Physiotherapists who judge recovery after a torn knee ligament need to know how the knee moves while the patient jumps. They need a sensor knee brace: one that supports the joint, limits its range and measures its bend. The wearer does all the moving.

A supplier of clinic equipment will buy 2,000 a year for left legs, and will fit each brace to its patient. One size must therefore suit most adults. Once fitted, the brace must go on and off without tools and keep its girth. It is used indoors against sweaty legs, and the padding must come off for washing.

The supplier's software runs on an open controller format, 68.6 × 53.3 mm with a USB type B socket. A computer's USB 2.0 port feeds it (5 V, at most 500 mA).

The maker is a small plastics moulder with a light metal shop. It has no stamping press, and can pay for side slides in only two moulds. Factory cost should stay under €250.

| Need | Target or limit |
|---|---|
| Knee moment on the whole brace, at a limit or locked | 30 N m |
| Load along the leg at either length adjustment | 200 N |
| Strap pull | 150 N |
| Knee movement | at least 5° past straight to 105° bent |
| Limits of bending and straightening | set separately, steps of 15° or less |
| Lock | straight, and up to at least 25° bent |
| Length adjustment | 50 mm above the knee, 100 mm below, steps of 15 mm or less |
| Length at its shortest | 650 mm at most |
| Girth, upper thigh / above knee / calf | up to 650 / 550 / 500 mm |
| Stand-out from the skin, inner side of knee | 45 mm at most |
| Mass | 1.4 kg at most |
| Knee angle | within 3° at 300° a second |

## Design

**What the leg and the jump ask**

The 30 N m is shared by whatever stands on each side of the leg. With two sides, each hinge takes 15 N m. The thigh cuffs sit 218 and 93 mm above the knee, so each thigh shell pushes with 15 N m / 0.125 m = 120 N. On the shank the cuffs come as close as 135 mm, which gives 111 N.

**Carrying the moment past the knee**

1. **Two uprights, joined only by straps.** A single outer upright saves a hinge. But its thigh cuffs would carry 240 N each, 78 mm from the middle of the leg, and 240 × 0.078 = 19 N m would twist each cuff round the thigh. Two uprights cancel that twist and settle to the width of the knee. Most pieces fit both sides; the thigh bars and dial covers are handed.

2. **One pivot per hinge.** Two geared pivots would follow the knee's rolling better, but would add a second bearing and gear teeth to each hinge, which the cost aim speaks against. I accept the small mismatch. A 3 mm hardened stainless centre plate turns between two 2.5 mm plates of aluminium 7075. A bronze bush runs on the pivot. Locked, it carries 15 N m / 27.5 mm = 545 N, or about 20 MPa over 9.93 × 2.7 mm. Acetal liners take the side thrust.

3. **Flat struts, 30 × 3 mm, in aluminium 6061.** At a row of rivet holes the section modulus is 365 mm³, so 15 N m gives 41 MPa. A 12 mm tube is also strong enough, but in the same place it would lift dial cover and knob by 9 mm. The hinge stands out 40.2 mm from the skin, and would then reach 49 mm against the limit of 45.

**Limits and lock that a hand can set**

4. **Sprung stop pins in a toothed rim.** Each hinge has one stop for bending and one for straightening, in steps of 10°. At radius 30.5 mm a pin takes 15 N m / 0.0305 m = 492 N.
   - Held in one plate, the 2.5 mm pin would see 492 × 3.75 / 1.53 = 1,200 MPa.
   - Resting in both plates, it sees about 480 MPa, which suits a hardened dowel.
   - An acetal stop alone would see 492 / (2.5 × 3) = 66 MPa, about its yield. So the acetal only holds and moves the pin.

5. **A separate sliding latch for the lock.** Closing both stops on one angle would also lock the knee, but would lose the patient's settings. The latch drops into one of five notches, from −10° to 30°. A sprung ball keeps it open or shut.

**One size for most adults**

6. **Telescopes with a button.** A clamp screw holding 200 N by friction of 0.2 on two faces needs 500 N of squeeze on plastic, and its setting is lost whenever it is loosened. Instead, a stainless button lifts its 8.3 mm shoulder into scallops 12.7 mm apart. At worst, the shoulder bears on the bar only beside the 5.4 mm slot, with 200 / (2.9 × 2.4) = 29 MPa, and the mouth of the button's cup sees about 25 MPa. There are six thigh settings and eleven shank settings.

7. **Sliders without mould slides.** Glass-filled nylon sliders run on ABS sheaths, dry. Collar and lips reach over the strut, and windows in the floor let the mould form their undersides. This keeps the two moulds with slides for the buckle base and lever.

8. **Shells that turn over.** The same thigh or calf shell, turned over, serves the inner side. That saves two moulds, which the cost aim asks for.

9. **Buckles apart from girth.** A strap that closes by hook and loop alone would need setting at each wearing. Here a hook tab sets the girth once, and a lever buckle opens the strap. At 150 N the tongue's neck sees 150 × 14 / 64.5 = 33 MPa.

**Measuring without touching the hinge**

10. **Two inertial sensors, one above and one below the knee.** An encoder on the hinge's axis would need a shaft through the pivot, whose ends are taken by the screws for cover and knee plate. The difference between two sensors needs no moving part. They sit on the struts, not on the soft cuffs. The shank's wires loop round the pivot, so bending hardly changes their length.

11. **Power from the computer.** The electronics draw 0.3 W, or 60 mA at 5 V. A battery would add mass and charging for nothing. But a jumping patient can trip on the lead, so it runs up to a waist belt and parts there at a light tug, in a magnetic USB coupling. An extension lead goes on from there to the computer. Belt, coupling and extension come in the box.

**Making 2,000 a year**

- **Laser-cut sheet:** hinge plates, spacers, liners, latches and bars. With no press, flat outlines with drilled holes suit these numbers. Centre plates and latches are hardened.
- **Turned:** pivots, bushes and buttons.
- **Moulded:** ABS sheaths, covers and knee plates; nylon shells; glass-filled nylon sliders, calf carriers, button caps and tongues; acetal stops, hubs, knobs, buckle bases and levers. Most tall walls have draft, and undersides open toward one mould half wherever they can.
- **Soft pieces:** pads and mounting foam are die-cut, knee pads pressed in a mould, straps and tabs laser-cut.
- **Springs and boards:** springs are coiled from stainless wire; boards are etched, fitted and soldered.
- **Bought:** rivets, screws, washers, pins, balls, nylon spacers, tapes, USB lead and socket, magnetic coupling, extension lead, waist belt.

**Building and servicing it**

1. Rivet shells to sliders and calf carriers.
2. Rivet the sheaths to the bars, push on the sliders from the knee end, then fit buttons, springs and caps.
3. Press the bush into the centre plate and rivet the plate to the shank bar, then the calf carrier and calf cover.
4. Put three solid rivets through the thigh bar. Stack the outer plate with its pivot, spacer, liners, latch and shank strut on them, close with the inner plate, and upset the rivets.
5. Load ball, spring and set screw through the spacer's edge. Add stops, dial cover, knob, knee plate and lower thigh shell.
6. Thread and rivet the straps with their buckles, then press on the pads.
7. Solder the wires to the sensor boards, brush sealing lacquer over both faces and the joints, and let it dry. Stick on the boards, solder the other joints, tape down and plug in.

Pads pull off for washing and button caps unscrew. A worn hinge is replaced whole, as it is riveted shut.

**Check against the brief**

- Knee moment 30 N m: to be tested. The bars, pins and bush have margin, but I estimate 530 MPa at the root of a loaded lock notch.
- Length adjustments at 200 N: to be tested. Bar (29 MPa) and button's cup (about 25 MPa) have margin, but the grip of the pads' hook-and-loop is unproven. If it slips, its 25 mm tape must be wider.
- Strap pull 150 N: to be tested. The tongue holds, but the hook-and-loop is unproven. Should it let go, tabs and patches need more length or stronger hook tape.
- Movement: to be tested on a leg. The hinge swings from −10° to 120°, but pads and straps can press on each other behind a well-bent knee. If that stops it short of 105°, the pads' rear corners must be cut back and the straps narrowed there.
- Separate limits: met, steps of 10°.
- Lock: met, −10° to 30° in five places.
- Length adjustment: met, 63.5 and 127 mm in steps of 12.7 mm.
- Shortest length: met, 571 mm.
- Girths: met, 750, 650 and 600 mm.
- Stand-out at the inner knee: met, 40.2 mm over the lock knob.
- Mass: to be weighed. The design figure is 1.1 kg; with uncut straps I estimate up to 1.26 kg. The controller's case comes on top.
- Angle within 3° at 300° a second: to be tested. The knee turns 3° in 10 ms, so the time between the two sensors' readings must be worked out first.
- On and off without tools, keeping its girth: met.
- Washable padding: met.
- Controller and USB supply: met, 60 mA.
- Use against sweaty legs: missed. The controller needs its case, and the wire splice a sealed sleeve.
- Side slides: met, in two moulds.
- Factory cost: not costed. Pieces, moulds and labour must be priced against the €250 before release. Laser cutting, shells that turn over, few mould slides and no encoder serve it.

**Trade-offs I accept, unless a change is named**

- If one hinge or lock takes the whole moment, its stresses double: 2 × 530 = 1,060 MPa at the lock notch. As a lock that breaks can drop the patient, one hinge alone must hold 30 N m in a test; failing that, the centre plate and the latch must both be thicker, at some cost in stand-out.
- The locked knee has about 1° of play, by estimate.
- The ankle's hook patches hold about 150 N by estimate, no more than the strap's rated pull. I don't accept that: it stays open until they are larger or of stronger hook tape.
- The controller is a bare board under tape, open to knocks and sweat. It must get a closed plastic case, which costs a mould and some mass. On the flat sensor boards, a sealing lacquer is to keep the sweat out.
- At its shortest, the shank strut ends 14 mm below the ankle pad.

**Open points**

The model that follows still lacks:
- The controller's case, which holds up release. At the shortest thigh setting, the slider's collar lies 2.2 mm under the legs of the USB socket. That is too little for a floor with play on both sides, so the board must be lifted, and its wires and tape led anew.
- The lead's belt, coupling and extension, which are packed loose. The lead is drawn in one piece, straight to the computer. Release waits for a test that the coupling parts at a light tug, yet holds through a jump.
- The sensor boards' lacquer, and a sealed sleeve for the wire splice, which is only taped.
- Larger hook patches at the ankle, or stronger hook tape for them.
- A thicker centre plate and latch, should they be needed. Release waits for the test of a single hinge.

design.py (build123d, millimetres) builds the pieces and their assembly, and ends with product, the parts list, where each made piece names the folder of its shop programs. Its other words: bodies: what moves as one, the first standing still; joins: how the copies of a body hold; joints: a tree, each at 0 in the pose drawn; stops: copies that meet at the end of a range; followers: pushed along until they touch; springs: their two ends; cables: drawn only; order: each copy with the way it comes from, and how far; show: about six seconds of the product at work; stands: false if it is held, hung or bolted down; mounted: what a wall, door or bench holds; slings: cloth or cord fast to two bodies; limbs: a latch, tab or flap that bends as part of its piece; yearly: how many are made in a year; spec: the ratings, loads, sizes and flows of such a product; drives: what moves each axis. Part 1 of 3:

FILE: design.py
"""Sensor knee brace: a two-sided brace with dial hinges and telescoping struts, two inertial sensors and a controller.

The toes point to -x, the outer side of the leg is -y. Hinge pieces are drawn with X to the rear, Y up the thigh and Z
outward from the middle of the hinge; strut pieces with Y away from the knee and Z outward from the face of the bar;
shells, pads and straps in plan, with X to the rear and Y into the leg.
"""
import math

from build123d import *


# ---- Leg and pose
KNEE_HEIGHT = 500
HINGE_Y = 78  # middle of the leg to the middle of each hinge
OUTER, INNER = SIDES = (-1, 1)
KNEE_POSE = 6
KNEE_MIN, KNEE_MAX = -10, 120
THIGH_X, SHANK_X = -19, 8  # strut lines, ahead of the pivot and behind it
DRAFT, SHUT_OFF, ROOT_R = 1, 3, 0.4
PLAY = 0.2
GATE_FLAT = 0.45  # room for the vestige of a gate

# ---- Hinge plates; angles on the dial run from the thigh toward the rear
PLATE_T, PLATE_R, PLATE_GAP = 2.5, 32, 5
PLATE_Z = PLATE_GAP / 2 + PLATE_T
PLATE_TOP, PLATE_WAIST, PLATE_FOOT, TAIL_ROOT_R = 67.5, 30, 20, 3
PLATE_RIVETS = [(-27, 27), (-10, 36), (-19, 52)]  # through thigh bar, side plates and spacer
CENTRE_T, CENTRE_R, SHOULDER_R, SHOULDER_ROOT_R = 3, 28.5, 32.5, 1.5  # the stop pins bear above the rounded roots
ARM_W, ARM_FOOT_W, ARM_TAPER, ARM_END, ARM_ROOT_R = 24, 13, 49, 71.5, 3
ARM_RIVETS = [(-6, 45), (6, 45), (0, 65)]  # through shank bar and centre plate
SPOKES, SPOKE_W, SPOKE_R = 6, 3.2, (8.5, 24)
CENTRE_WEB, CENTRE_SPOKES, NOTCH_BACK = 3, (-20, 55, 134, 195, 256), 9  # the rim is deeper behind the notches, and so many degrees beyond
LINER_T, LINER_R = 0.8, 27
PIVOT_D, PIVOT_NECK_D, JOURNAL_D, PIVOT_LEAD = 8, 7.85, 9.93, 0.4
SCREW_D, SCREW_L, SCREW_DEPTH, TAP_DRILL = 4, 8, 7, 3.3  # ISO 7380 M4
BUSH_D, BUSH_BORE, BUSH_LEAD, METAL_PRESS, PRESS = 13, 10, 0.3, 0.04, 0.08

# ---- Stops
STEP = 10
FLEXION_AT = range(10, 141, STEP)  # 120 down to -10 degrees
EXTENSION_AT = range(180, 271, STEP)  # 80 down to -10 degrees
FLEXION_SET, EXTENSION_SET = 30, 270
PIN_D, PIN_L, PIN_R, PIN_GRIP = 2.5, 16, 30.5, 0.08
STOP_PULL, STOP_LEG_T, STOP_TAIL = 4, 3, 23
GRIP_W, GRIP_T, GRIP_R, GRIP_NECK_W = 15, 4, 39, 8
STOP_Z0 = PLATE_Z + PLAY
STOP_Z1 = STOP_Z0 + STOP_LEG_T
HUB_W, HUB_T, STOP_W = 12, 3.1, 17  # the hub has end play between side plate and cover, and stays free when the pivot screw is tight
STOP_SPRING_D, STOP_SPRING_WIRE, STOP_SPRING_L, SPIGOT_D, SPIGOT_L = 2.8, 0.35, 14, 1.9, 8

# ---- Lock; latch, ball and bush are greased as they go in
LOCK_AT, LOCK_R, LOCK_TRAVEL = -30, 49, 3.2
LOCK_ANGLES = range(KNEE_MIN, 31, STEP)
LATCH_W, LATCH_END = 8, 53
TOOTH_W, TOOTH_DEPTH, TOOTH_TAPER, TOOTH_PLAY = 2.4, 2, 5, 0.1  # width at the centre plate's rim; the taper is too slight to be pushed out by the load
DETENT_R, DETENT_DEPTH, DETENT_ANGLE, DETENT_MOUTH = 44, 1.3, 90, 18.5  # it takes 10 N or more on the knob to shift the latch
BALL_D, BALL_BORE, DETENT_SPRING_D, DETENT_SPRING_WIRE = 2.5, 2.6, 2.4, 0.45
GRUB_D, GRUB_L, GRUB_DEPTH = 3, 4, 6  # ISO 4026 M3
BALL_AT = LATCH_W / 2 - DETENT_DEPTH + BALL_D / 2 / math.sin(math.radians(DETENT_ANGLE / 2))
DETENT_END = DETENT_MOUTH - GRUB_L
DETENT_SPRING_L = DETENT_END - BALL_AT - BALL_D / 2
KNOB_W, KNOB_L, KNOB_H = 13, 10, 3.6
KNOB_STEM_D, KNOB_STEM_L, LOCK_PIN_D, LOCK_PIN_L, LOCK_PIN_OVER = 5.6, 3, 3, 14, 0.06

# ---- Dial cover, knee plate and pad
DIAL_R, DIAL_Z, COVER_T = 33, 11, 2.5
COVER_Z = DIAL_Z - COVER_T
TAIL_FRONT, TAIL_REAR, TAIL_TOP, TAIL_KNEE = -38, -1, 68, 40
SKIRT_T, SKIRT_Z, SKIRT_FRONT_Y, SKIRT_REAR_Y = 1.5, -4.5, 18, 45
TICK_L, TICK_W, TICK_DEPTH, LOCK_TICK_R = 3.6, 0.8, 0.3, 17
KNEE_PLATE_D, KNEE_PAD_D, KNEE_PAD_T = 84, 92, 12
KNEE_BOSS_D, KNEE_BOSS_H, KNEE_RIM_T, PEG_R, PEG_D = 12, 0.8, 1.5, 36, 3
KNEE_PLATE_Z = -DIAL_Z - KNEE_BOSS_H
COIN_D, COIN_R = 22, 24

# ---- Struts
BAR_W, BAR_T = 30, 3
THIGH_Z, SHANK_Z = PLATE_Z + BAR_T, CENTRE_T / 2 + BAR_T  # faces of the bars
PITCH, SLOT_W, SCALLOP_D = 12.7, 5.4, 8.6
THIGH_BUTTON, THIGH_STEPS = 177, range(0, 6)  # every setting leaves the button clear of the controller
SHANK_BUTTON, SHANK_STEPS = 244, range(-7, 4)
SHANK_START = 39
THIGH_END, THIGH_WINDOW = 264, (166, 249)
SHANK_END, SHANK_WINDOW = 306, (140, 291)
SHEATH_W, SHEATH_FLAT = 36, 29
SHEATH_T, SHEATH_CAP = 1.8, 2.2
WINDOW_W, WINDOW_R = 23, 8
END_RIVET, RIVET_X = 10, 7
BAR_TICK_W, BAR_TICK_X, BAR_TICK_LONG, BAR_TICK_SHORT = 0.6, 8.3, 5.4, 2.6
BLOCK_Y0, BLOCK_Y1, BLOCK_Z, BLOCK_SKIRT = 36, 133, 3.8, -9
SMALL_RIVET_AT = (-11, 112)
LIGHTENING_W, THIGH_LIGHTENING, SHANK_LIGHTENING = 10, [(70, 117), (133, 164)], [(86, 130)]

# ---- Sliders, with Y from the button, and carriers, with Y from the knee
SHELL_Z = -BAR_T - 2 * PLATE_Z
FLOOR_Z, FLOOR_T = SHELL_Z + 2.4, 2  # the strap runs between floor and shell
SLIDER_W, SLIDER_TOP, COLLAR_W, COLLAR_Y, COLLAR_TOP = 41, 1, 45, (-18, -7.5), 4.2
CHEEK_W, CHEEK_Y, WALL_ROOT_R = 43.5, (26, 44), 1  # the walls are thick where the drawn-out strut ends, and run out between these
LIP_Y, LIP_X, LIP_TOP = (8, 22), 15.4, 3.2
RIB_X, RIB_T, BOSS_D = 13, 1.4, 7.5
CROSS_RIBS, CROSS_RIB_T, CROSS_RIB_FLARE, CROSS_RIB_Z = (-5, 24.5, 36, 48.5), 1.6, 1.4, -4.2  # they tie the walls at the collar and at the strut's end, under the end rivets
ROOF_Z, ROOF_T, ROOF_W, CLINCH_DEPTH = 3.3, 3, 24, 0.7  # the ankle slider's sleeve, under the strap
ROOF_TOP = ROOF_Z + ROOF_T
BUTTON_D, BUTTON_TOP = 8, 5.2
BUTTON_NECK_D, BUTTON_LOCK_D, BUTTON_SKIRT, BUTTON_TRAVEL = 5, 8.3, 5, 3.2
BUTTON_BORE, BUTTON_BORE_Z, BUTTON_SPRING_D, BUTTON_SPRING_WIRE = 5, -1.5, 4.6, 0.45
CUP_D, CUP_BORE, CAP_D, CAP_T, CAP_EAR_D = 13.2, 9.8, 11.5, 1.7, 5.6
CAP_SCREW_D, CAP_SCREW_L, CAP_PILOT_D, CAP_SCREWS = 2.2, 6.5, 1.8, [(-8.5, -1.5), (8.5, -1.5)]  # thread-forming
CUP_Z = -BAR_T - BUTTON_SKIRT - BUTTON_TRAVEL
BUTTON_SPRING_L = BUTTON_BORE_Z - CUP_Z
OVERRUN = (SCALLOP_D - BUTTON_NECK_D) / 2
STANDOFF_D, STANDOFF_H = 8, -SHELL_Z - BAR_T
CARRIER_W, CARRIER_Y, CARRIER_RIB_X, CARRIER_WINDOW_W = 30, (73, 146), 11.8, 13

# ---- Cuffs: height of the centre from the knee; radius and angle of the shell, angle and length of the pad's wing, corner radius
UPPER_CUFF, LOWER_CUFF, CALF_CUFF, ANKLE_CUFF = 218, 93, 110, 334
CUFF = dict(r=62, shell=44, wrap=52, wing=15, corner=15, fastener=10, patch=(10, 30), front=59, lead=16, front_r=30)
ANKLE = dict(r=42, shell=42, wrap=52, wing=14, corner=18, fastener=18, patch=(15, 38), front=52, lead=9, front_r=12)
BUCKLE_AT, BUCKLE_X, ANKLE_BUCKLE_X = 32, 3, -1  # angle on the front wing and shift along it; the ankle's lies on its slider
SHELL_H, SHELL_T, SHELL_FLAT, SHELL_RIVET_Z = 78, 1.5, 12, 32
SHELL_NOTCH_D, SHELL_SLOT = 12, 1.2  # the notch lets the button in; one row of holes is slotted, as nylon grows in damp air
SEAT_W, SEAT_END, SEAT_LIFT, SEAT_SLOPE = 55, 13, 1.8, 20  # the raised band that carries the buckle: its end behind the buckle's middle, its height over the wing
SEAT_SLOT_X, SEAT_SLOT_W = -23, 52  # between band and strut, the slot through which the strap goes under the band
THIGH_REAR = 31  # the rear wing ends early, to leave room behind the bent knee
PAD_H, PAD_T, PAD_CORNER, BINDING_W, BINDING_T = 92, 6, 22, 6, 1
FASTENER_W, FASTENER_T = 25, 1.5  # hook-and-loop, as mated
PAD_AT = SHELL_T + FASTENER_T
STRAP_W, STRAP_T, STRAP_FOLD_R, BACK_R = 50, 1.5, 2, 62  # loop on both faces
STRAP_START, PATCH_T, SEAT_PATCH = -12, 0.8, (-12.5, 10.5)  # places along the band, from the buckle's middle
ANKLE_SLOT_X, ANKLE_SLOT_W, ANKLE_SLOT_L = 29, 3.5, STRAP_W + 4
HOOK_T, HOOK_STEP, HOOK_FREE = 1, 6, 35
JAW_T, JAW_GRIP, JAW_BITE = 0.5, 20, 0.15  # low moulded hooks, which sink into the strap's pile
TAIL_R, TAIL_TURN, TAIL_FREE, TAIL_CORNER = 16, 45, 30, 10

# ---- Buckle, with X along the strap and Z off its face
BASE_L, BASE_W, BASE_T, BASE_WALL_T, BASE_WALL_Z = 34, 31, 2.4, 2.2, 9.1
FINGER_X, FINGER_GAP, FINGER_BEND = 8, 1.2, 3.2  # the side walls stand free up to here, and spring
BASE_RIVETS, BASE_RECESS_D, BASE_RECESS = [(7, -5.5), (7, 5.5)], 6.4, 1  # near the ears, which the tongue's toe lifts
AXLE_X, AXLE_Z, AXLE_D, AXLE_L, AXLE_BORE, EAR_R = 13, 8.2, 2, 35, 2.3, 3.4
LEVER_W, LEVER_X0, LEVER_Z0, LEVER_T, LEVER_RAMP, LEVER_OPEN = 26, -11, 5.7, 3, 14, 90
KNUCKLE_R = AXLE_Z - LEVER_Z0
LEVER_RELIEF = 0.5  # over the tongue's foot, which so bears on the knuckle alone when it flexes
THUMB_L, THUMB_Z, THUMB_T = 5, 11.5, 1.6  # the lever's turned-up tips, which a fingertip gets under
CATCH_X, CATCH_L, CATCH_OUT, CATCH_HOLD, CATCH_WINDOW = -8, 3, 0.9, 45, (5.5, 7.2)
LEDGE_X, LEDGE_L, FOOT_W, FOOT_T, TOE_X, GUIDE_W, GUIDE_LEAD = -14.5, 2.2, 18, 3, 14, 23, 1
FOOT_Z, FOOT_ROOT_R = LEVER_Z0 - PLAY, 1.2
TONGUE_SWING, TONGUE_LIFT = 15, 30
TAB_W, TAB_X, SHOULDER_X, NECK_W, NECK_T, FLARE_W, LOOP_W = 9, 4.7, -13, 20, 4.4, 30, 62
TONGUE_Z, TONGUE_T, TONGUE_BEND_X, TONGUE_R, TONGUE_TURN = 4.5, 3.6, -18, 25, 55
LOOP_AT, LOOP_SLOT, LOOP_END = 2.5, (9.5, 16), 23  # places along the tongue's last flat

# ---- Rivets: shank and grip. Semi-tubular ones, DIN 6791, hold plastics; the small one is blind, ISO 15977
RIVET_SEAT, RIVET_PLAY, RECESS_D = 1.8, 0.2, 8.8
LONG_RIVET, SHELL_RIVET, END_RIVET_SIZE = (4, RIVET_SEAT - SHELL_Z + SHELL_T), (4, FLOOR_Z + FLOOR_T - SHELL_Z + SHELL_T), (4, SHEATH_T + BAR_T)
WASHER_D, WASHER_T = 9, 0.8  # ISO 7093 M3, behind the strap
BUCKLE_RIVET, SMALL_RIVET = (3, BASE_T - BASE_RECESS + SHELL_T + STRAP_T + WASHER_T), (2.4, 9)
RIVET_HOLE, BUCKLE_HOLE, SMALL_HOLE = LONG_RIVET[0] + RIVET_PLAY, BUCKLE_RIVET[0] + RIVET_PLAY, 2.5
# Solid countersunk ones carry the knee's moment from metal to metal, and swell to fill their holes
PLATE_RIVET, ARM_RIVET, SOLID_HOLE, SOLID_HEAD_D = (4, BAR_T + 2 * PLATE_Z), (4, BAR_T + CENTRE_T), 4.2, 7

# ---- Electronics
BOARD_T, FOAM_T, THIN_FOAM_T, TAPE_T = 1.6, 6, 2, 0.3
UNO_L, UNO_W, UNO_CORNER = 68.6, 53.3, (-27, 167)  # Arduino Uno R3 outline and holes
UNO_OUTLINE = [(0, 0), (66, 0), (66, 2.5), (UNO_L, 5.1), (UNO_L, 37.9), (66, 40.4), (66, 51.8), (64.5, UNO_W), (0, UNO_W)]
UNO_HOLES, UNO_HOLE_D = [(14, 2.5), (15.3, 50.7), (66.1, 7.6), (66.1, 35.5)], 3.2
HEADER_H = 8.5
USB_Y, USB_FRONT, USB_L, USB_W, USB_H = 38.1, -6.3, 16.3, 12, 11  # USB 2.0 type B socket
USB_MOUTH_W, USB_MOUTH_H, USB_DEPTH, USB_GRIP = 8.4, 7.8, 9, 0.04
USB_TAB_X, USB_TAB_D, USB_PIN_X, USB_PIN_PITCH, USB_PIN_D = 4, 2.3, (6.7, 8.7), 2.5, 0.9
PLUG_L, PLUG_W, PLUG_H, PLUG_GAP, PLUG_BOOT_L, BOOT_RIBS, LEAD_D = 28, 14.5, 12, 3, 9, 4, 4.2
A_NOSE, A_PLUG_H = (12, 4.5, 12), 8  # USB type A
SENSOR_L, SENSOR_W, SENSOR_R, SENSOR_HOLES, SENSOR_HOLE_D = 25.4, 17.8, 2.5, (20.3, 12.7), 2.5
SENSOR_SOCKET_H, SENSOR_PAD_Y, PAD_PITCH = 3.1, 7.4, 2.54
THIGH_SENSOR, SHANK_SENSOR = (-5, 83), (1, 54)
FOAM_Y = (99, 156)
CONTROLLER_TAPE, THIGH_TAPE, SHANK_TAPE = (139, 19), (THIGH_SENSOR[1], 15), (58, 19)  # place along the strut, width
SPLICE_AT, SPLICE_TO, SPLICE_L, SPLICE_W, SPLICE_H = (-2, 16, DIAL_Z + 3.4), 135, 28, 14, 8
WIRE_D = 1.2


def sin(a): return math.sin(math.radians(a))
def cos(a): return math.cos(math.radians(a))
def tan(a): return math.tan(math.radians(a))


def dial(r, angle, aside=0):
    """A place on the dial, and so far beside its radius toward larger angles."""
    return (r * sin(angle) + aside * cos(angle), r * cos(angle) - aside * sin(angle))


def on_dial(r, angles):
    return [Location(dial(r, a), -a) for a in angles]


def rect(x0, x1, y0, y1, z=0, r=0):
    with BuildSketch(Plane.XY.offset(z)) as s:
        with Locations(((x0 + x1) / 2, (y0 + y1) / 2)):
            RectangleRounded(abs(x1 - x0), abs(y1 - y0), r) if r else Rectangle(abs(x1 - x0), abs(y1 - y0))
    return s.sketch


def discs(d, places=((0, 0),), z=0):
    with BuildSketch(Plane.XY.offset(z)) as s:
        with Locations(*places):
            Circle(d / 2)
    return s.sketch


def shape(corners, plane=Plane.XY):
    """A polygon; a third number rounds its corner."""
    area = sum(a[0] * b[1] - a[1] * b[0] for a, b in zip(corners, [*corners[1:], corners[0]]))
    with BuildSketch(plane) as s:
        Polygon(*[c[:2] for c in corners[::1 if area > 0 else -1]], align=None)
        for c in corners:
            if len(c) > 2:
                fillet(s.vertices().sort_by_distance((c[0], c[1], 0))[0], c[2])
    return s.sketch


def both_sides(half):
    """The corners of an outline that is symmetric about its Y axis."""
    return [*half, *[(-c[0], *c[1:]) for c in half[::-1]]]


def roots(part, z):
    """The hollow edges where walls, ribs and bosses stand on the level z."""
    def hollow(edge):
        across = (edge % 0.5).cross(Vector(0, 0, 0.05))
        return sum(part.is_inside(edge @ 0.5 + across * side + Vector(0, 0, up)) for side in SIDES for up in (-0.05, 0.05)) == 3

    return part.edges().filter_by(lambda e: all(abs((e @ k).Z - z) < 0.001 for k in (0, 0.5, 1))).filter_by(hollow)


def pair(y):
    return [(-RIVET_X, y), (RIVET_X, y)]


# A run is (start, heading, steps): a step is a straight length, or (radius, angle), positive to the left.
def walk(run):
    """The point and heading at the start, middle and end of each step."""
    (x, y), heading, steps = run
    for step in steps:
        states = []
        for f in (0, 0.5, 1):
            if isinstance(step, tuple):
                r, h = math.copysign(step[0], step[1]), heading + f * step[1]
                states.append((x + r * (sin(h) - sin(heading)), y - r * (cos(h) - cos(heading)), h))
            else:
                states.append((x + f * step * cos(heading), y + f * step * sin(heading), heading))
        x, y, heading = states[-1]
        yield states


def end_of(run):
    return list(walk(run))[-1][-1]


def beside(state, right, ahead=0):
    x, y, h = state
    return (x + right * sin(h) + ahead * cos(h), y - right * cos(h) + ahead * sin(h))


def band(run, near, far, plane=Plane.XY):
    """The strip that lies from near to far on the right of a run."""
    states = list(walk(run))
    with BuildSketch(plane) as s:
        with BuildLine():
            for step, three in zip(run[2], states):
                for right in (near, far):
                    points = [beside(state, right) for state in three]
                    ThreePointArc(*points) if isinstance(step, tuple) else Line(points[0], points[2])
            for state in (states[0][0], states[-1][-1]):
                Line(beside(state, near), beside(state, far))
        make_face()
    return s.sketch


def run_along(lines, radii):
    """A run from the first line's point to the last one's; a line is (x, y, heading), and each corner has a radius."""
    x, y, heading = lines[0]
    steps = []
    for (px, py, h), r in zip(lines[1:], radii):
        turn = h - heading
        reach = ((px - x) * sin(h) - (py - y) * cos(h)) / sin(turn)
        steps += [reach - r * tan(abs(turn) / 2), (r, turn)]
        x, y, heading = end_of((lines[0][:2], lines[0][2], steps))
    steps.append((lines[-1][0] - x) * cos(heading) + (lines[-1][1] - y) * sin(heading))
    return lines[0][:2], lines[0][2], steps


# ======== Hinge

def tail_outline():
    front, rear = THIGH_X - BAR_W / 2, THIGH_X + BAR_W / 2
    return [(rear, 0), (rear, PLATE_TOP, 3), (front, PLATE_TOP, 3), (front, PLATE_WAIST, 20), dial(PLATE_R - 1, -74)]


def hinge_rivets():
    return [(THIGH_X + x, y) for x, y in pair(LOWER_CUFF - SHELL_RIVET_Z)]


def spoke_windows():
    with BuildSketch() as s:
        Circle(SPOKE_R[1])
        Circle(SPOKE_R[0], mode=Mode.SUBTRACT)
        with PolarLocations(sum(SPOKE_R) / 2, SPOKES):
            Rectangle(SPOKE_R[1], SPOKE_W, mode=Mode.SUBTRACT)
        fillet(s.vertices(), 1.5)
    return s.sketch


def lock_slot():
    """The way of the lock pin; the side plate's slot ends its travel."""
    with BuildSketch() as s:
        with Locations(*on_dial(LOCK_R - LOCK_TRAVEL / 2, [LOCK_AT])):
            SlotOverall(LOCK_TRAVEL + LOCK_PIN_D + PLAY, LOCK_PIN_D + 3 * PLAY, rotation=90)
    return s.sketch


def make_side_plate():
    with BuildPart() as p:
        with BuildSketch():
            Circle(PLATE_R)
            add(shape(tail_outline()))
            fillet([v for v in vertices() if abs(math.hypot(v.X, v.Y) - PLATE_R) < 0.001 and v.X < 0], TAIL_ROOT_R)
            with Locations(*on_dial(PIN_R + 2 + PLAY / 2, [*FLEXION_AT, *EXTENSION_AT])):
                SlotCenterToCenter(4, PIN_D + PLAY, rotation=90, mode=Mode.SUBTRACT)
            add(lock_slot(), mode=Mode.SUBTRACT)
            add(spoke_windows(), mode=Mode.SUBTRACT)
        extrude(amount=PLATE_T)
        for d, places in ((PIVOT_D, [(0, 0)]), (RIVET_HOLE, hinge_rivets()), (SOLID_HOLE, PLATE_RIVETS), (PEG_D + PLAY, [dial(PEG_R, LOCK_AT)])):
            extrude(discs(d, places), amount=PLATE_T, mode=Mode.SUBTRACT)
    return p.part


def detent_plane():
    """Square to the bore for ball, spring and set screw, at its mouth."""
    return Plane((*dial(DETENT_R, LOCK_AT, DETENT_MOUTH), PLATE_GAP / 2), z_dir=(*dial(0, LOCK_AT, 1), 0))


def spacer_blank():
    with BuildPart() as p:
        with BuildSketch():
            add(shape(tail_outline()))
            Circle(CENTRE_R + 0.8, mode=Mode.SUBTRACT)
            with Locations(Rot(0, 0, -LOCK_AT)):
                add(rect(-(LATCH_W + PLAY) / 2, (LATCH_W + PLAY) / 2, 0, LATCH_END + 0.5, r=0.5), mode=Mode.SUBTRACT)
                add(rect(DETENT_MOUTH, 2 * DETENT_MOUTH, DETENT_R - 6, DETENT_R + 3.5, r=1), mode=Mode.SUBTRACT)
            add(rect(-2 * PLATE_R, 0, 0, PLATE_FOOT), mode=Mode.SUBTRACT)
        extrude(amount=PLATE_GAP)
        extrude(discs(RIVET_HOLE, hinge_rivets()), amount=PLATE_GAP, mode=Mode.SUBTRACT)
        extrude(discs(SOLID_HOLE, PLATE_RIVETS), amount=PLATE_GAP, mode=Mode.SUBTRACT)
    return p.part


def make_spacer():
    """Guides the latch right up to the centre plate; the detent is loaded from its rear edge, into the closed hinge."""
    with BuildPart() as p:
        add(spacer_blank())
        for d, depth in ((BALL_BORE, DETENT_MOUTH), (GRUB_D, GRUB_DEPTH)):
            with BuildSketch(detent_plane()):
                Circle(d / 2)
            extrude(amount=-depth, mode=Mode.SUBTRACT)
    return p.part


def tooth_side(r, play=0):
    """A point on the flank of the shut latch's tooth, or with play on that of its notch."""
    return (TOOTH_W + play) / 2 + (r - CENTRE_R) * tan(TOOTH_TAPER), r


def centre_disc():
    flexion, extension = FLEXION_AT[0] + KNEE_MAX, EXTENSION_AT[-1] + KNEE_MIN
    far = 2 * SHOULDER_R
    with BuildSketch() as s:
        Circle(SHOULDER_R)
        add(shape([dial(10, flexion, PIN_D / 2), dial(far, flexion, PIN_D / 2), dial(far, 195), dial(far, extension, -PIN_D / 2), dial(10, extension, -PIN_D / 2)]), mode=Mode.INTERSECT)
        Circle(CENTRE_R)
        fillet([s.vertices().sort_by_distance((*dial(CENTRE_R, a), 0))[0] for a in (flexion, extension)], SHOULDER_ROOT_R)
    return s.sketch


def centre_windows():
    """Between hub and rim; spokes run to the notches, to both shoulders and to the arm."""
    def sector(r, first, last):
        return discs(2 * r) & shape([(0, 0), *[dial(2 * r, first + k * (last - first) / 4) for k in range(5)]])

    with BuildSketch() as s:
        add(sector(CENTRE_R - CENTRE_WEB, LOCK_AT + LOCK_ANGLES[-1] + NOTCH_BACK, CENTRE_SPOKES[-2]))
        add(sector(SHOULDER_R - CENTRE_WEB, *CENTRE_SPOKES[-2:]))
        add(sector(CENTRE_R - CENTRE_WEB, CENTRE_SPOKES[-1], 360 + LOCK_AT + LOCK_ANGLES[0] - NOTCH_BACK))
        Circle(CENTRE_R - TOOTH_DEPTH - PLAY - CENTRE_WEB)
        Circle(BUSH_D / 2 + CENTRE_WEB, mode=Mode.SUBTRACT)
        with Locations(*on_dial(SHOULDER_R / 2, CENTRE_SPOKES)):
            Rectangle(CENTRE_WEB, SHOULDER_R, mode=Mode.SUBTRACT)
        fillet(s.vertices(), 1)
    return s.sketch


def make_centre_plate():
    """Its two shoulders meet the stop pins; the five notches take the latch."""
    notch = shape(both_sides([(*tooth_side(CENTRE_R - TOOTH_DEPTH - PLAY, TOOTH_PLAY), 0.6), tooth_side(CENTRE_R + 1, TOOTH_PLAY)]))
    with BuildPart() as p:
        with BuildSketch():
            add(centre_disc())
            with Locations((SHANK_X, 0)):
                add(shape(both_sides([(ARM_W / 2, -10), (ARM_W / 2, -ARM_TAPER, 8), (ARM_FOOT_W / 2, -ARM_END, 4)])))
            fillet([v for v in vertices() if abs(abs(v.X - SHANK_X) - ARM_W / 2) < 0.001 and v.Y > -SHOULDER_R], ARM_ROOT_R)
            with Locations(*on_dial(0, [LOCK_AT + a for a in LOCK_ANGLES])):
                add(notch, mode=Mode.SUBTRACT)
            add(centre_windows(), mode=Mode.SUBTRACT)
        extrude(amount=CENTRE_T)
        extrude(discs(BUSH_D), amount=CENTRE_T, mode=Mode.SUBTRACT)
        extrude(discs(SOLID_HOLE, [(SHANK_X + x, -y) for x, y in ARM_RIVETS]), amount=CENTRE_T, mode=Mode.SUBTRACT)
    return p.part


def make_liner():
    """Thrust liner; its tongue guides the latch over its whole length."""
    with BuildPart() as p:
        with BuildSketch():
            Circle(LINER_R)
            add(rect(-(LATCH_W - PLAY) / 2, (LATCH_W - PLAY) / 2, 0, LATCH_END, r=1))
            Circle((BUSH_BORE + PLAY) / 2, mode=Mode.SUBTRACT)
            with Locations((0, LOCK_R - LOCK_TRAVEL / 2)):
                SlotOverall(LOCK_TRAVEL + LOCK_PIN_D + 3 * PLAY, LOCK_PIN_D + 3 * PLAY, rotation=90, mode=Mode.SUBTRACT)
        extrude(amount=LINER_T)
    return p.part


def make_bush():
    """Shut in between the two liners."""
    with BuildPart() as p:
        extrude(discs(BUSH_D + METAL_PRESS), amount=CENTRE_T)
        extrude(discs(BUSH_BORE), amount=CENTRE_T, mode=Mode.SUBTRACT)
        chamfer(p.edges().filter_by(GeomType.CIRCLE).group_by(Axis.Z)[0], BUSH_LEAD)
    return p.part


def pivot_profile():
    """Radius and height from the end inward: the neck for the hub, the seat in the side plate, the journal."""
    neck, seat, journal = PIVOT_NECK_D / 2, (PIVOT_D + METAL_PRESS) / 2, JOURNAL_D / 2
    return [(neck - PIVOT_LEAD, COVER_Z), (neck, COVER_Z - PIVOT_LEAD), (neck, PLATE_Z), (seat, PLATE_Z - PIVOT_LEAD), (seat, PLATE_GAP / 2),
            (journal - PIVOT_LEAD, PLATE_GAP / 2), (journal, PLATE_GAP / 2 - PIVOT_LEAD)]


def make_pivot():
    """Alike at both ends. Its shoulders part the side plates, and its ends carry dial cover and knee plate clear of the stops."""
    half = pivot_profile()
    with BuildPart() as p:
        revolve(shape([(0, COVER_Z), *half, *[(r, -z) for r, z in half[::-1]], (0, -COVER_Z)], Plane.XZ), axis=Axis.Z)
        extrude(discs(TAP_DRILL), amount=COVER_Z, both=True, mode=Mode.SUBTRACT)
        for side in SIDES:
            extrude(discs(SCREW_D, z=side * COVER_Z), amount=-side * SCREW_DEPTH, mode=Mode.SUBTRACT)
    return p.part


def make_stop():
    """Its leg slides on the hub and holds pin and spring; the oval grip stands clear of the rim, so that finger and thumb get behind it."""
    plan = both_sides([(5, -STOP_TAIL, 1), (STOP_W / 2, -HUB_W), (STOP_W / 2, HUB_W), (GRIP_NECK_W / 2, PIN_R - 3), (GRIP_NECK_W / 2, GRIP_R)])
    with BuildPart() as p:
        extrude(shape(plan, Plane.XY.offset(STOP_Z1)), amount=-STOP_LEG_T)
        with BuildSketch(Plane.XY.offset(STOP_Z1)):
            with Locations((0, GRIP_R)):
                SlotOverall(GRIP_W, GRIP_T)
        extrude(amount=-2 * STOP_Z1, taper=0.6)
        fillet(p.edges().group_by(Axis.Z)[0], 1)
        extrude(stop_window(), amount=STOP_Z1, mode=Mode.SUBTRACT)
        extrude(discs(PIN_D - PIN_GRIP, [(0, PIN_R)]), amount=STOP_Z1, mode=Mode.SUBTRACT)
    return p.part


def stop_window():
    window, spring, end = HUB_W / 2 + 0.15, STOP_SPRING_D / 2 + 0.3, -HUB_W / 2 - STOP_PULL
    return shape(both_sides([(spring, -HUB_W / 2 - STOP_SPRING_L), (spring, end - 2.4), (spring + 2.4, end), (window, end), (window, HUB_W / 2 + GATE_FLAT + PLAY)]))


def make_stop_hub():
    """Thicker than the stop's leg, which so stays free; the spring sits on its spigot."""
    with BuildPart() as p:
        extrude(rect(-HUB_W / 2, HUB_W / 2, -HUB_W / 2, HUB_W / 2, r=0.8), amount=HUB_T / 2, both=True)
        with BuildSketch(Plane.XZ.offset(HUB_W / 2)):
            Circle(SPIGOT_D / 2)
        extrude(amount=SPIGOT_L)
        chamfer(p.edges().group_by(Axis.Y)[0], 0.4)
        extrude(discs(PIVOT_NECK_D + PLAY), amount=HUB_T, both=True, mode=Mode.SUBTRACT)
    return p.part


def make_latch():
    tip, root = [(x, r + LOCK_TRAVEL) for x, r in (tooth_side(CENTRE_R - TOOTH_DEPTH), tooth_side(CENTRE_R + 0.5))]
    half = [(*tip, 0.6), (*root, 0.7), (LATCH_W / 2, root[1] + 0.8, 0.5), (LATCH_W / 2, LATCH_END, 1)]
    wide = 2 * DETENT_DEPTH * tan(DETENT_ANGLE / 2)
    with BuildPart() as p:
        with BuildSketch():
            add(shape(both_sides(half)))
            with Locations(*[(LATCH_W / 2, DETENT_R + k * LOCK_TRAVEL) for k in (0, 1)]):
                add(shape([(-DETENT_DEPTH, 0, 0.6), (DETENT_DEPTH, -wide), (DETENT_DEPTH, wide)]), mode=Mode.SUBTRACT)
        extrude(amount=CENTRE_T)
        extrude(discs(LOCK_PIN_D, [(0, LOCK_R)]), amount=CENTRE_T, mode=Mode.SUBTRACT)
    return p.part


def make_lock_knob():
    with BuildPart() as p:
        extrude(rect(-KNOB_W / 2, KNOB_W / 2, -KNOB_L / 2, KNOB_L / 2, r=1.8), amount=KNOB_H, taper=5)
        fillet(p.edges().group_by(Axis.Z)[-1], 0.7)
        for y in (-2.2, 0, 2.2):
            extrude(rect(-4.5, 4.5, y - 0.5, y + 0.5, KNOB_H), amount=-0.4, mode=Mode.SUBTRACT)
        extrude(discs(KNOB_STEM_D), amount=-KNOB_STEM_L, taper=DRAFT)
        extrude(discs(LOCK_PIN_D + LOCK_PIN_OVER - PIN_GRIP, z=-KNOB_STEM_L), amount=KNOB_STEM_L + 1.4, mode=Mode.SUBTRACT)
    return p.part


def make_dial_cover():
    slope = (TAIL_FRONT + DIAL_R) / TAIL_KNEE
    front = [(-DIAL_R + slope * SKIRT_FRONT_Y, SKIRT_FRONT_Y), (TAIL_FRONT, TAIL_KNEE), (TAIL_FRONT, TAIL_TOP - 3)]
    with BuildPart() as p:
        with BuildSketch(Plane.XY.offset(COVER_Z)):
            Circle(DIAL_R)
            add(shape([(TAIL_REAR, 0), (TAIL_REAR, TAIL_TOP, 3), (TAIL_FRONT, TAIL_TOP, 3), (TAIL_FRONT, TAIL_KNEE), (-DIAL_R, 0)]))
        extrude(amount=COVER_T)
        chamfer(p.edges().group_by(Axis.Z)[-1], 0.6)
        extrude(shape([*front, *[(x + SKIRT_T, y) for x, y in front[::-1]]], Plane.XY.offset(COVER_Z)), amount=SKIRT_Z - COVER_Z, taper=DRAFT)
        extrude(rect(TAIL_REAR - SKIRT_T, TAIL_REAR, SKIRT_REAR_Y, TAIL_TOP - 3, COVER_Z), amount=SKIRT_Z - COVER_Z, taper=DRAFT)
        extrude(discs(RECESS_D + 2.6, hinge_rivets(), COVER_Z), amount=THIGH_Z - COVER_Z)
        fillet(roots(p.part, COVER_Z).filter_by(lambda e: e.length > 10), ROOT_R)
        extrude(discs(RECESS_D, hinge_rivets(), THIGH_Z + RIVET_SEAT), amount=COVER_T, mode=Mode.SUBTRACT)
        extrude(discs(RIVET_HOLE + PLAY, hinge_rivets()), amount=DIAL_Z, mode=Mode.SUBTRACT)
        extrude(discs(SCREW_D + 0.4), amount=DIAL_Z, mode=Mode.SUBTRACT)
        with BuildSketch(Plane.XY.offset(DIAL_Z)):
            with Locations(*on_dial(LOCK_R - LOCK_TRAVEL / 2, [LOCK_AT])):
                SlotCenterToCenter(LOCK_TRAVEL, KNOB_STEM_D + 0.6, rotation=90)
        extrude(amount=-COVER_T, mode=Mode.SUBTRACT)
        with BuildSketch(Plane.XY.offset(DIAL_Z)):
            with Locations(*on_dial(PIN_R - 0.5, [*FLEXION_AT, *EXTENSION_AT]), *on_dial(LOCK_TICK_R, [180 - a for a in LOCK_ANGLES])):
                Rectangle(TICK_W, TICK_L)
        extrude(amount=-TICK_DEPTH, mode=Mode.SUBTRACT)
    return p.part


def make_inner_dial_cover():
    with BuildPart() as p:
        add(make_dial_cover())
        mirror(about=Plane.YZ, mode=Mode.REPLACE)
    return p.part


def make_knee_plate():
    """Its boss sits on the pivot's end and takes the knee's pressure, and it thins toward the rim; the peg keeps it from turning."""
    face, rim = KNEE_PLATE_Z + COVER_T, KNEE_PLATE_Z + KNEE_RIM_T
    with BuildPart() as p:
        revolve(shape([(0, KNEE_PLATE_Z), (KNEE_PLATE_D / 2, KNEE_PLATE_Z), (KNEE_PLATE_D / 2, rim, 0.8), (KNEE_BOSS_D / 2, face), (0, face)], Plane.XZ), axis=Axis.Z)
        extrude(discs(KNEE_BOSS_D, z=face), amount=KNEE_BOSS_H)
        extrude(discs(PEG_D + 1.6, [(0, PEG_R)], rim), amount=-PLATE_Z - rim, taper=DRAFT)
        extrude(discs(PEG_D, [(0, PEG_R)], -PLATE_Z), amount=PLATE_T - 0.5)
        chamfer(p.edges().group_by(Axis.Z)[-1], 0.5)
        extrude(discs(RECESS_D, z=KNEE_PLATE_Z), amount=KNEE_BOSS_H, mode=Mode.SUBTRACT)
        extrude(discs(SCREW_D + 0.4), amount=KNEE_PLATE_Z, mode=Mode.SUBTRACT)
    return p.part


def make_knee_fastener():
    with BuildPart() as p:
        extrude(discs(COIN_D), amount=FASTENER_T)
    return p.part


def make_knee_pad():
    with BuildPart() as p:
        extrude(discs(KNEE_PAD_D), amount=KNEE_PAD_T / 2, both=True, taper=2)
        fillet(p.edges().group_by(Axis.Z)[0] + p.edges().group_by(Axis.Z)[-1], 4)
    return p.part


# ======== Struts

def scallops(button, steps):
    return [button + k * PITCH for k in steps]


def bar_ticks(button, steps):
    """Middle and length of each mark of the length scale."""
    return [(side * BAR_TICK_X, y, BAR_TICK_SHORT if k % 2 else BAR_TICK_LONG) for k, y in enumerate(scallops(button, steps)) for side in SIDES]


def bar(knee_end, end, button, steps, holes, solid, lightening):
    """knee_end: its corners from left to right; solid: the places of the countersunk rivets."""
    ys, tip = scallops(button, steps), end - SHEATH_CAP - PLAY
    with BuildPart() as p:
        with BuildSketch():
            add(shape([*knee_end, (BAR_W / 2, tip, 3), (-BAR_W / 2, tip, 3)]))
            add(rect(-SLOT_W / 2, SLOT_W / 2, ys[0], ys[-1]), mode=Mode.SUBTRACT)
            add(discs(SCALLOP_D, [(0, y) for y in ys]), mode=Mode.SUBTRACT)
            for d, places in [(RIVET_HOLE, pair(end - END_RIVET)), *holes]:
                add(discs(d, places), mode=Mode.SUBTRACT)
            for y0, y1 in lightening:
                with Locations((0, (y0 + y1) / 2)):
                    SlotOverall(y1 - y0, LIGHTENING_W, rotation=90, mode=Mode.SUBTRACT)
        extrude(amount=-BAR_T)
        with Locations(*solid):
            CounterSinkHole(SOLID_HOLE / 2, SOLID_HEAD_D / 2, counter_sink_angle=90)
        with BuildSketch():
            for x, y, length in bar_ticks(button, steps):
                with Locations((x, y)):
                    Rectangle(length, BAR_TICK_W)
        extrude(amount=-TICK_DEPTH, mode=Mode.SUBTRACT)
    return p.part


def thigh_rivets(hand=1):
    return [(hand * (x - THIGH_X), y) for x, y in PLATE_RIVETS]


def make_thigh_bar():
    """Runs on under the dial cover, past the lock pin, as far as the flexion stop lets it."""
    half = BAR_W / 2
    knee_end = [(-half, PLATE_WAIST, 20), (2 - half, PLATE_FOOT, 3), (-2, PLATE_FOOT, 6), (half, PLATE_FOOT + 7, 3)]
    holes = [(RIVET_HOLE, pair(LOWER_CUFF - SHELL_RIVET_Z) + pair(LOWER_CUFF + SHELL_RIVET_Z))]
    with BuildPart() as p:
        add(bar(knee_end, THIGH_END, THIGH_BUTTON, THIGH_STEPS, holes, thigh_rivets(), THIGH_LIGHTENING))
        with BuildSketch():
            with Locations((-THIGH_X, 0)):
                add(lock_slot())
            offset(amount=2 * PLAY)
        extrude(amount=-BAR_T, mode=Mode.SUBTRACT)
    return p.part


def make_inner_thigh_bar():
    with BuildPart() as p:
        add(make_thigh_bar())
        mirror(about=Plane.YZ, mode=Mode.REPLACE)
    return p.part


def make_shank_bar():
    holes = [(RIVET_HOLE, pair(CALF_CUFF - SHELL_RIVET_Z)), (SMALL_HOLE, [SMALL_RIVET_AT])]
    return bar([(side * BAR_W / 2, SHANK_START, 3) for side in SIDES], SHANK_END, SHANK_BUTTON, SHANK_STEPS, holes, ARM_RIVETS, SHANK_LIGHTENING)


def sheath(start, end, window, rivets, tongue=0):
    section = both_sides([(SHEATH_W / 2, -BAR_T), (SHEATH_W / 2, 0), (SHEATH_FLAT / 2, SHEATH_T)])
    with BuildPart() as p:
        extrude(shape(section, Plane.XZ.offset(-end)), amount=end - start)
        extrude(rect(-SHEATH_W / 2, SHEATH_W / 2, start - 10, end, -BAR_T, r=3), amount=BAR_T + SHEATH_T, mode=Mode.INTERSECT)
        extrude(rect(-(BAR_W + 0.3) / 2, (BAR_W + 0.3) / 2, start - 10, end - SHEATH_CAP, r=2), amount=-BAR_T, mode=Mode.SUBTRACT)
        if tongue:  # tucks under the calf cover
            extrude(rect(-WINDOW_W / 2, WINDOW_W / 2, start - tongue, start), amount=SHEATH_T)
        extrude(rect(-WINDOW_W / 2 - 0.5, WINDOW_W / 2 + 0.5, window[0] - 0.5, window[1] + 0.5, SHEATH_T, WINDOW_R), amount=-SHEATH_T, taper=15, mode=Mode.SUBTRACT)
        extrude(discs(RIVET_HOLE, pair(end - END_RIVET) + rivets), amount=SHEATH_T, mode=Mode.SUBTRACT)
    return p.part


def make_thigh_sheath():
    return sheath(TAIL_TOP + 0.6, THIGH_END, THIGH_WINDOW, pair(LOWER_CUFF + SHELL_RIVET_Z))


def make_shank_sheath():
    return sheath(BLOCK_Y1 + 0.3, SHANK_END, SHANK_WINDOW, [], tongue=6)


def make_calf_cover():
    under, half = BLOCK_Z - SHEATH_T, SHEATH_W / 2
    rivets = pair(CALF_CUFF - SHELL_RIVET_Z)
    with BuildPart() as p:
        extrude(rect(-half, half, BLOCK_Y0, BLOCK_Y1, under, r=1.5), amount=SHEATH_T)
        chamfer(p.edges().group_by(Axis.Z)[-1], 0.8)
        for side in SIDES:
            extrude(rect(side * (half - SHEATH_T), side * half, BLOCK_Y0 + 1.5, BLOCK_Y1 - 1.5, under), amount=BLOCK_SKIRT - under, taper=DRAFT)
        extrude(rect(1 - half, half - 1, BLOCK_Y0 + 0.5, BLOCK_Y0 + 0.5 + SHEATH_T, under), amount=PLAY - BAR_T - under, taper=DRAFT)
        extrude(discs(RECESS_D + 3, rivets, under), amount=-under)
        extrude(discs(5.6, [SMALL_RIVET_AT], under), amount=-under)
        fillet(roots(p.part, under).filter_by(GeomType.CIRCLE), ROOT_R)
        extrude(discs(RECESS_D, rivets, RIVET_SEAT), amount=BLOCK_Z, mode=Mode.SUBTRACT)
        extrude(discs(RIVET_HOLE, rivets), amount=BLOCK_Z, mode=Mode.SUBTRACT)
        extrude(discs(SMALL_HOLE, [SMALL_RIVET_AT]), amount=BLOCK_Z, mode=Mode.SUBTRACT)
    return p.part


def make_calf_carrier():
    """Bridges the strap between the shank bar and the calf shell."""
    top, upper, lower = FLOOR_Z + FLOOR_T, pair(CALF_CUFF - SHELL_RIVET_Z), pair(CALF_CUFF + SHELL_RIVET_Z)
    with BuildPart() as p:
        extrude(rect(-CARRIER_W / 2, CARRIER_W / 2, *CARRIER_Y, FLOOR_Z, r=2), amount=FLOOR_T)
        extrude(rect(-CARRIER_WINDOW_W / 2, CARRIER_WINDOW_W / 2, upper[0][1] + BOSS_D, lower[0][1] - BOSS_D, FLOOR_Z, r=4), amount=FLOOR_T, mode=Mode.SUBTRACT)
        for side in SIDES:
            extrude(rect(side * CARRIER_RIB_X - RIB_T / 2, side * CARRIER_RIB_X + RIB_T / 2, upper[0][1] + BOSS_D, CARRIER_Y[1] - 1, top), amount=-BAR_T - top, taper=DRAFT)
        extrude(discs(7, [SMALL_RIVET_AT], top), amount=-BAR_T - top, taper=DRAFT)
        extrude(discs(BOSS_D, upper, top), amount=-BAR_T - top, taper=DRAFT)
        extrude(discs(BOSS_D, upper + lower, FLOOR_Z), amount=SHELL_Z - FLOOR_Z)
        extrude(discs(RIVET_HOLE, upper + lower), amount=SHELL_Z, mode=Mode.SUBTRACT)
        extrude(discs(SMALL_HOLE, [SMALL_RIVET_AT]), amount=SHELL_Z, mode=Mode.SUBTRACT)
        extrude(discs(4.4, [SMALL_RIVET_AT], BLOCK_Z - SMALL_RIVET[1]), amount=FLOOR_Z, taper=-DRAFT, mode=Mode.SUBTRACT)
    return p.part


def make_standoff():
    with BuildPart() as p:
        extrude(discs(STANDOFF_D), amount=STANDOFF_H)
        extrude(discs(RIVET_HOLE), amount=STANDOFF_H, mode=Mode.SUBTRACT)
    return p.part


def sleeve_rivets():
    return [(-ANKLE_BUCKLE_X - x, ANKLE_CUFF - SHANK_BUTTON + y) for x, y in BASE_RIVETS]


def slider_reliefs(sleeve=None):
    """The windows in a slider's floor, up to the undersides of its collar, its lips and its sleeve."""
    wall, roof, low = SHEATH_W / 2 + 0.3, SHEATH_T + 0.3, SHELL_Z - 1
    section = both_sides([(wall + (0.15 - low) * tan(SHUT_OFF), low), (wall, 0.15), (ROOF_W / 2, ROOF_Z)])
    grow = (roof - low) * tan(SHUT_OFF)
    with BuildPart() as p:
        extrude(rect(-COLLAR_W, COLLAR_W, COLLAR_Y[0] - 2, COLLAR_Y[1] + 0.3 + grow, low), amount=roof - low, taper=SHUT_OFF)
        for side in SIDES:
            extrude(rect(side * (LIP_X - 0.2 - grow), side * COLLAR_W, LIP_Y[0] - 0.2 - grow, LIP_Y[1] + 0.2 + grow, low), amount=roof - low, taper=SHUT_OFF)
        if sleeve:
            extrude(rect(-COLLAR_W, COLLAR_W, sleeve[0] - 0.3 - grow, sleeve[1] + 0.3 + grow, low), amount=ROOF_Z - low, taper=SHUT_OFF)
        extrude(shape(section, Plane.XZ), amount=SHANK_END, both=True, mode=Mode.INTERSECT)
        if sleeve:  # the ends of the buckle's rivets lie sunk in the roof, clear of the strut
            extrude(discs(BASE_RECESS_D, sleeve_rivets(), ROOF_Z), amount=CLINCH_DEPTH)
    return p.part


def slider_rows(middle):
    return [middle + k * SHELL_RIVET_Z for k in (-1, 1)]


def slider(middle, sleeve=None):
    """A ribbed channel on the strut, with a collar, two lips, the cup for the button and bosses for the shell; middle: where the cuff lies."""
    top, end, half, inside = FLOOR_Z + FLOOR_T, slider_rows(middle)[-1] + 7, SLIDER_W / 2, SHEATH_W / 2 + 0.25
    rivets = [place for y in slider_rows(middle) for place in pair(y)]
    walls = both_sides([(CHEEK_W / 2, COLLAR_Y[1] - 1), (CHEEK_W / 2, CHEEK_Y[0]), (half, CHEEK_Y[1]), (half, end - 3)])
    channel = both_sides([(inside, top, WALL_ROOT_R), (inside + (ROOF_TOP - top) * tan(DRAFT / 2), ROOF_TOP)])
    flare = [(RIB_X, CROSS_RIB_T / 2), (half - 1, CROSS_RIB_T / 2 + CROSS_RIB_FLARE)]
    cross_rib = both_sides([*[(x, -y) for x, y in flare], *flare[::-1]])
    with BuildPart() as p:
        extrude(shape(walls, Plane.XY.offset(FLOOR_Z)), amount=SLIDER_TOP - FLOOR_Z, taper=DRAFT)
        extrude(shape(channel, Plane.XZ), amount=end, both=True, mode=Mode.SUBTRACT)
        extrude(rect(-RIB_X - 4, RIB_X + 4, 0, end, FLOOR_Z, r=2), amount=FLOOR_T)
        if sleeve:
            roof = both_sides([(half + 0.4, FLOOR_Z), (half + 0.2, SLIDER_TOP + 0.7), (ROOF_W / 2 + 2, ROOF_TOP)])
            with BuildPart():
                extrude(rect(-half - 1, half + 1, *sleeve, FLOOR_Z), amount=ROOF_TOP - FLOOR_Z, taper=DRAFT)
                extrude(shape(roof, Plane.XZ), amount=end, both=True, mode=Mode.INTERSECT)
        with BuildPart():
            collar = extrude(rect(-COLLAR_W / 2, COLLAR_W / 2, *COLLAR_Y, FLOOR_Z), amount=COLLAR_TOP - FLOOR_Z, taper=DRAFT)
            chamfer(collar.edges().filter_by(Axis.Y).group_by(Axis.Z)[-1], 2.8)
        for side in SIDES:
            extrude(rect(side * LIP_X, side * CHEEK_W / 2, *LIP_Y, FLOOR_Z), amount=LIP_TOP - FLOOR_Z, taper=DRAFT)
            extrude(rect(side * RIB_X - RIB_T / 2, side * RIB_X + RIB_T / 2, CROSS_RIBS[0], sleeve[0] - 2 if sleeve else end - 1, top), amount=-BAR_T - PLAY - top, taper=DRAFT)
        for y in CROSS_RIBS:
            extrude(shape([(x, y + v) for x, v in cross_rib], Plane.XY.offset(top)), amount=CROSS_RIB_Z - top, taper=DRAFT)
        add(slider_reliefs(sleeve), mode=Mode.SUBTRACT)
        for d, places, height in ((CUP_D, [(0, 0)], -BAR_T - PLAY), (CAP_EAR_D, CAP_SCREWS, CROSS_RIB_Z)):
            extrude(discs(d, places, top), amount=height - top, taper=DRAFT)
            extrude(discs(d, places, FLOOR_Z), amount=CUP_Z - FLOOR_Z)
        extrude(discs(BOSS_D, rivets, FLOOR_Z), amount=SHELL_Z - FLOOR_Z)
        for d, places in ((CUP_BORE, [(0, 0)]), (CAP_PILOT_D, CAP_SCREWS), (RIVET_HOLE, rivets)):
            extrude(discs(d, places), amount=SHELL_Z, mode=Mode.SUBTRACT)
        if sleeve:
            extrude(discs(BUCKLE_HOLE, sleeve_rivets()), amount=ROOF_TOP, mode=Mode.SUBTRACT)
    return p.part

SLEEVE = [ANKLE_CUFF - SHANK_BUTTON + side * (STRAP_W + 1) / 2 for side in SIDES]


def make_thigh_slider():
    return slider(UPPER_CUFF - THIGH_BUTTON)


def make_ankle_slider():
    """As the shank is shortened, the strut's end runs through the sleeve, under the strap and its buckle."""
    return slider(ANKLE_CUFF - SHANK_BUTTON, SLEEVE)


def button_profile():
    """Radius and height of the skirt that guides, the shoulder that locks, the neck and the head, up to the dome."""
    skirt, head = CUP_BORE / 2 - PLAY / 2, BUTTON_TRAVEL + 2 * PLAY
    return [(skirt, -BAR_T - BUTTON_SKIRT), (skirt, -BAR_T), (BUTTON_LOCK_D / 2, -BAR_T), (BUTTON_LOCK_D / 2, -0.6), (BUTTON_LOCK_D / 2 - 0.3, -0.3),
            (BUTTON_NECK_D / 2, -0.3), (BUTTON_NECK_D / 2, head), (BUTTON_D / 2, head), (BUTTON_D / 2, BUTTON_TOP - 1)]


def make_button():
    side = button_profile()
    with BuildPart() as p:
        with BuildSketch(Plane.XZ):
            with BuildLine():
                Polyline((0, BUTTON_TOP), (0, BUTTON_BORE_Z), (BUTTON_BORE / 2, BUTTON_BORE_Z), (BUTTON_BORE / 2, side[0][1]), *side)
                TangentArc((0, BUTTON_TOP), side[-1], tangent=(1, 0))
            make_face()
        revolve(axis=Axis.Z)
    return p.part


def make_button_cap():
    """Screwed on under the cup, it ends the button's travel; the spring sits on its spigot."""
    with BuildPart() as p:
        with BuildSketch():
            Circle(CAP_D / 2)
            with Locations((0, CAP_SCREWS[1][1])):
                SlotCenterToCenter(2 * CAP_SCREWS[1][0], CAP_EAR_D)
            fillet([v for v in vertices() if abs(math.hypot(v.X, v.Y) - CAP_D / 2) < 0.001 and abs(v.Y) > 0.001], 1)
        extrude(amount=CAP_T)
        extrude(discs(BUTTON_SPRING_D - 2 * BUTTON_SPRING_WIRE - 0.4, z=CAP_T), amount=1.2, taper=10)
        extrude(discs(CAP_SCREW_D + 2 * PLAY, CAP_SCREWS), amount=CAP_T, mode=Mode.SUBTRACT)
    return p.part


# ======== Cuffs and straps

def cuff_run(cuff, angle, wing):
    """Along the outer face of a shell from front to rear, and straight on for the length of a wing."""  # bent evenly, not to one wearer's leg
    half = [SHELL_FLAT, (cuff["r"], angle), wing]
    x, y, _ = end_of(((0, 0), 0, half))
    return (-x, y), -angle, [wing, half[1], 2 * SHELL_FLAT, half[1], wing]


def wing_line(cuff, angle, past=0):
    """The tangent to a shell's rear wing."""
    return end_of(((0, 0), 0, [SHELL_FLAT, (cuff["r"], angle), past]))


def seat_plane():
    """The face of a shell's raised band, at the middle of the buckle."""
    x, y, heading = buckle_seat(CUFF)
    return Plane(Pos(x, y, 0) * Rot(0, 0, heading) * Rot(90, 0, 0))


def seat_relief():
    """The slot beside the strut, and the hollow under the band."""
    deep, high = CUFF["r"] / 2, 8
    grow = deep * tan(SHUT_OFF)
    with BuildPart() as p:
        with BuildSketch(Plane.XZ.offset(-deep)):
            add(rect(-CUFF["r"] - grow, SEAT_SLOT_X + grow, -SEAT_SLOT_W / 2 - grow, SEAT_SLOT_W / 2 + grow, r=3))
        extrude(amount=deep + high, taper=SHUT_OFF)
        split(bisect_by=seat_plane().offset(-SHELL_T), keep=Keep.BOTTOM)
    return p.part


def shell(cuff, slots=(), notches=(), rear_angle=None):
    (x, y, _), rear = wing_line(cuff, cuff["shell"]), wing_line(cuff, rear_angle or cuff["shell"])[0]
    run = cuff_run(cuff, cuff["shell"] + 8, 20)
    with BuildPart() as p:
        if cuff is CUFF:
            with BuildSketch(seat_plane()):
                add(rect(-BASE_L / 2, SEAT_END, -SEAT_W / 2, SEAT_W / 2))
            extrude(amount=-3.5 * SHELL_T, taper=-SEAT_SLOPE)
            extrude(band(run, -4 * SHELL_T, -SHELL_T / 2), amount=SHELL_H, both=True, mode=Mode.SUBTRACT)
        extrude(band(run, -SHELL_T, 0), amount=SHELL_H, both=True)
        with BuildSketch(Plane.ZX.offset(-SEAT_LIFT if cuff is CUFF else 0)):
            with Locations((0, (rear - x) / 2)):
                RectangleRounded(SHELL_H, x + rear, cuff["corner"])
        extrude(amount=y + 4 * SHELL_T, taper=DRAFT, mode=Mode.INTERSECT)
        if cuff is CUFF:
            add(seat_relief(), mode=Mode.SUBTRACT)
        for u in slots:
            with BuildSketch(Plane.XZ.offset(-y)):
                with Locations((u, 0)):
                    SlotOverall(ANKLE_SLOT_L, ANKLE_SLOT_W, rotation=90)
            extrude(amount=y, taper=DRAFT, mode=Mode.SUBTRACT)
        with BuildSketch(Plane.XZ):
            with Locations(*pair(SHELL_RIVET_Z)):
                Circle(RIVET_HOLE / 2)
            with Locations(*pair(-SHELL_RIVET_Z)):
                SlotCenterToCenter(SHELL_SLOT, RIVET_HOLE, rotation=90)
            for z in notches:
                with Locations((0, z)):
                    Circle(SHELL_NOTCH_D / 2)
        extrude(amount=-SHELL_T, mode=Mode.SUBTRACT)
    return p.part


def drilled_for_buckle(blank):
    """Turned over, the same shell serves on the inner side, where a hook patch covers these holes."""
    with BuildPart() as p:
        add(blank)
        with BuildSketch(seat_plane()):
            add(discs(BUCKLE_HOLE, BASE_RIVETS))
        extrude(amount=-2 * SHELL_T, mode=Mode.SUBTRACT)
    return p.part


def thigh_shell_blank(): return shell(CUFF, notches=(THIGH_BUTTON - UPPER_CUFF, UPPER_CUFF - THIGH_BUTTON), rear_angle=THIGH_REAR)
def calf_shell_blank(): return shell(CUFF)
def make_thigh_shell(): return drilled_for_buckle(thigh_shell_blank())
def make_calf_shell(): return drilled_for_buckle(calf_shell_blank())


def make_ankle_shell():
    return shell(ANKLE, (-ANKLE_SLOT_X, ANKLE_SLOT_X))


def blanket(cuff, grow, swell):
    """A pad's shape, larger by grow round its edge and by swell on each face."""
    run, t = cuff_run(cuff, cuff["wrap"], cuff["wing"] + grow), PAD_T + 2 * swell
    with BuildPart() as p:
        extrude(band(run, -PAD_AT - PAD_T - swell, -PAD_AT + swell), amount=PAD_H / 2 + grow, both=True)
        fillet([e for e in p.edges().filter_by(GeomType.LINE) if abs(e.length - t) < 0.001], PAD_CORNER + grow)
    return p.part


def binding(cuff):
    with BuildPart() as p:
        add(blanket(cuff, BINDING_T, BINDING_T))
        fillet(p.edges().filter_by(Axis.Z, reverse=True).filter_by(lambda e: abs(e.length - PAD_T - 2 * BINDING_T) > 0.001), 2.4)
        add(blanket(cuff, -BINDING_W, 2 * BINDING_T), mode=Mode.SUBTRACT)
        add(blanket(cuff, 0, 0), mode=Mode.SUBTRACT)
    return p.part


def make_cuff_pad(): return blanket(CUFF, 0, 0)
def make_ankle_pad(): return blanket(ANKLE, 0, 0)
def make_cuff_binding(): return binding(CUFF)
def make_ankle_binding(): return binding(ANKLE)


def fastener(cuff):
    """A mated pair of tapes: the hook half sticks to the shell, the loop half to the pad, which so pulls off for washing."""
    start, heading, steps = cuff_run(cuff, cuff["fastener"], 0)
    with BuildPart() as p:
        extrude(band((start, heading, steps[1:-1]), -PAD_AT, -SHELL_T), amount=FASTENER_W / 2, both=True)
    return p.part


def make_cuff_fastener(): return fastener(CUFF)
def make_ankle_fastener(): return fastener(ANKLE)


# Self-adhesive hook patches on both wings of each inner shell lock the strap to it: they hold about 200 N, where the knee's rated moment asks for 120
# (150 and 110 at the ankle). Pulled straight, the strap lifts off them and slides under the strut, so that this can be set opposite the outer one.
def patch(cuff):
    first, last = cuff["patch"]
    x, y, heading = wing_line(cuff, first)
    return strip(((x, y), heading, [(cuff["r"], last - first)]), PATCH_T, STRAP_W)


def make_wing_patch(): return patch(CUFF)
def make_ankle_patch(): return patch(ANKLE)


def make_band_patch():
    with BuildPart() as p:
        extrude(rect(*SEAT_PATCH, -STRAP_W / 2, STRAP_W / 2), amount=PATCH_T)
    return p.part


def buckle_seat(cuff):
    """The middle of the buckle's underside, and its heading: on the shell's band or, at the ankle, on the strap over the sleeve."""
    if cuff is ANKLE:
        return ANKLE_BUCKLE_X, SHELL_Z - ROOF_TOP - STRAP_T, 0
    x, y, _ = wing_line(cuff, BUCKLE_AT)
    return (*beside((-x, y, -BUCKLE_AT), SEAT_LIFT, BUCKLE_X), -BUCKLE_AT)


def tongue_run(last=LOOP_END + 4):
    """Along the underside of the tongue, from the tip of its tab."""
    return (TAB_X, TONGUE_Z), 180, [TAB_X - TONGUE_BEND_X, (TONGUE_R, TONGUE_TURN), last]
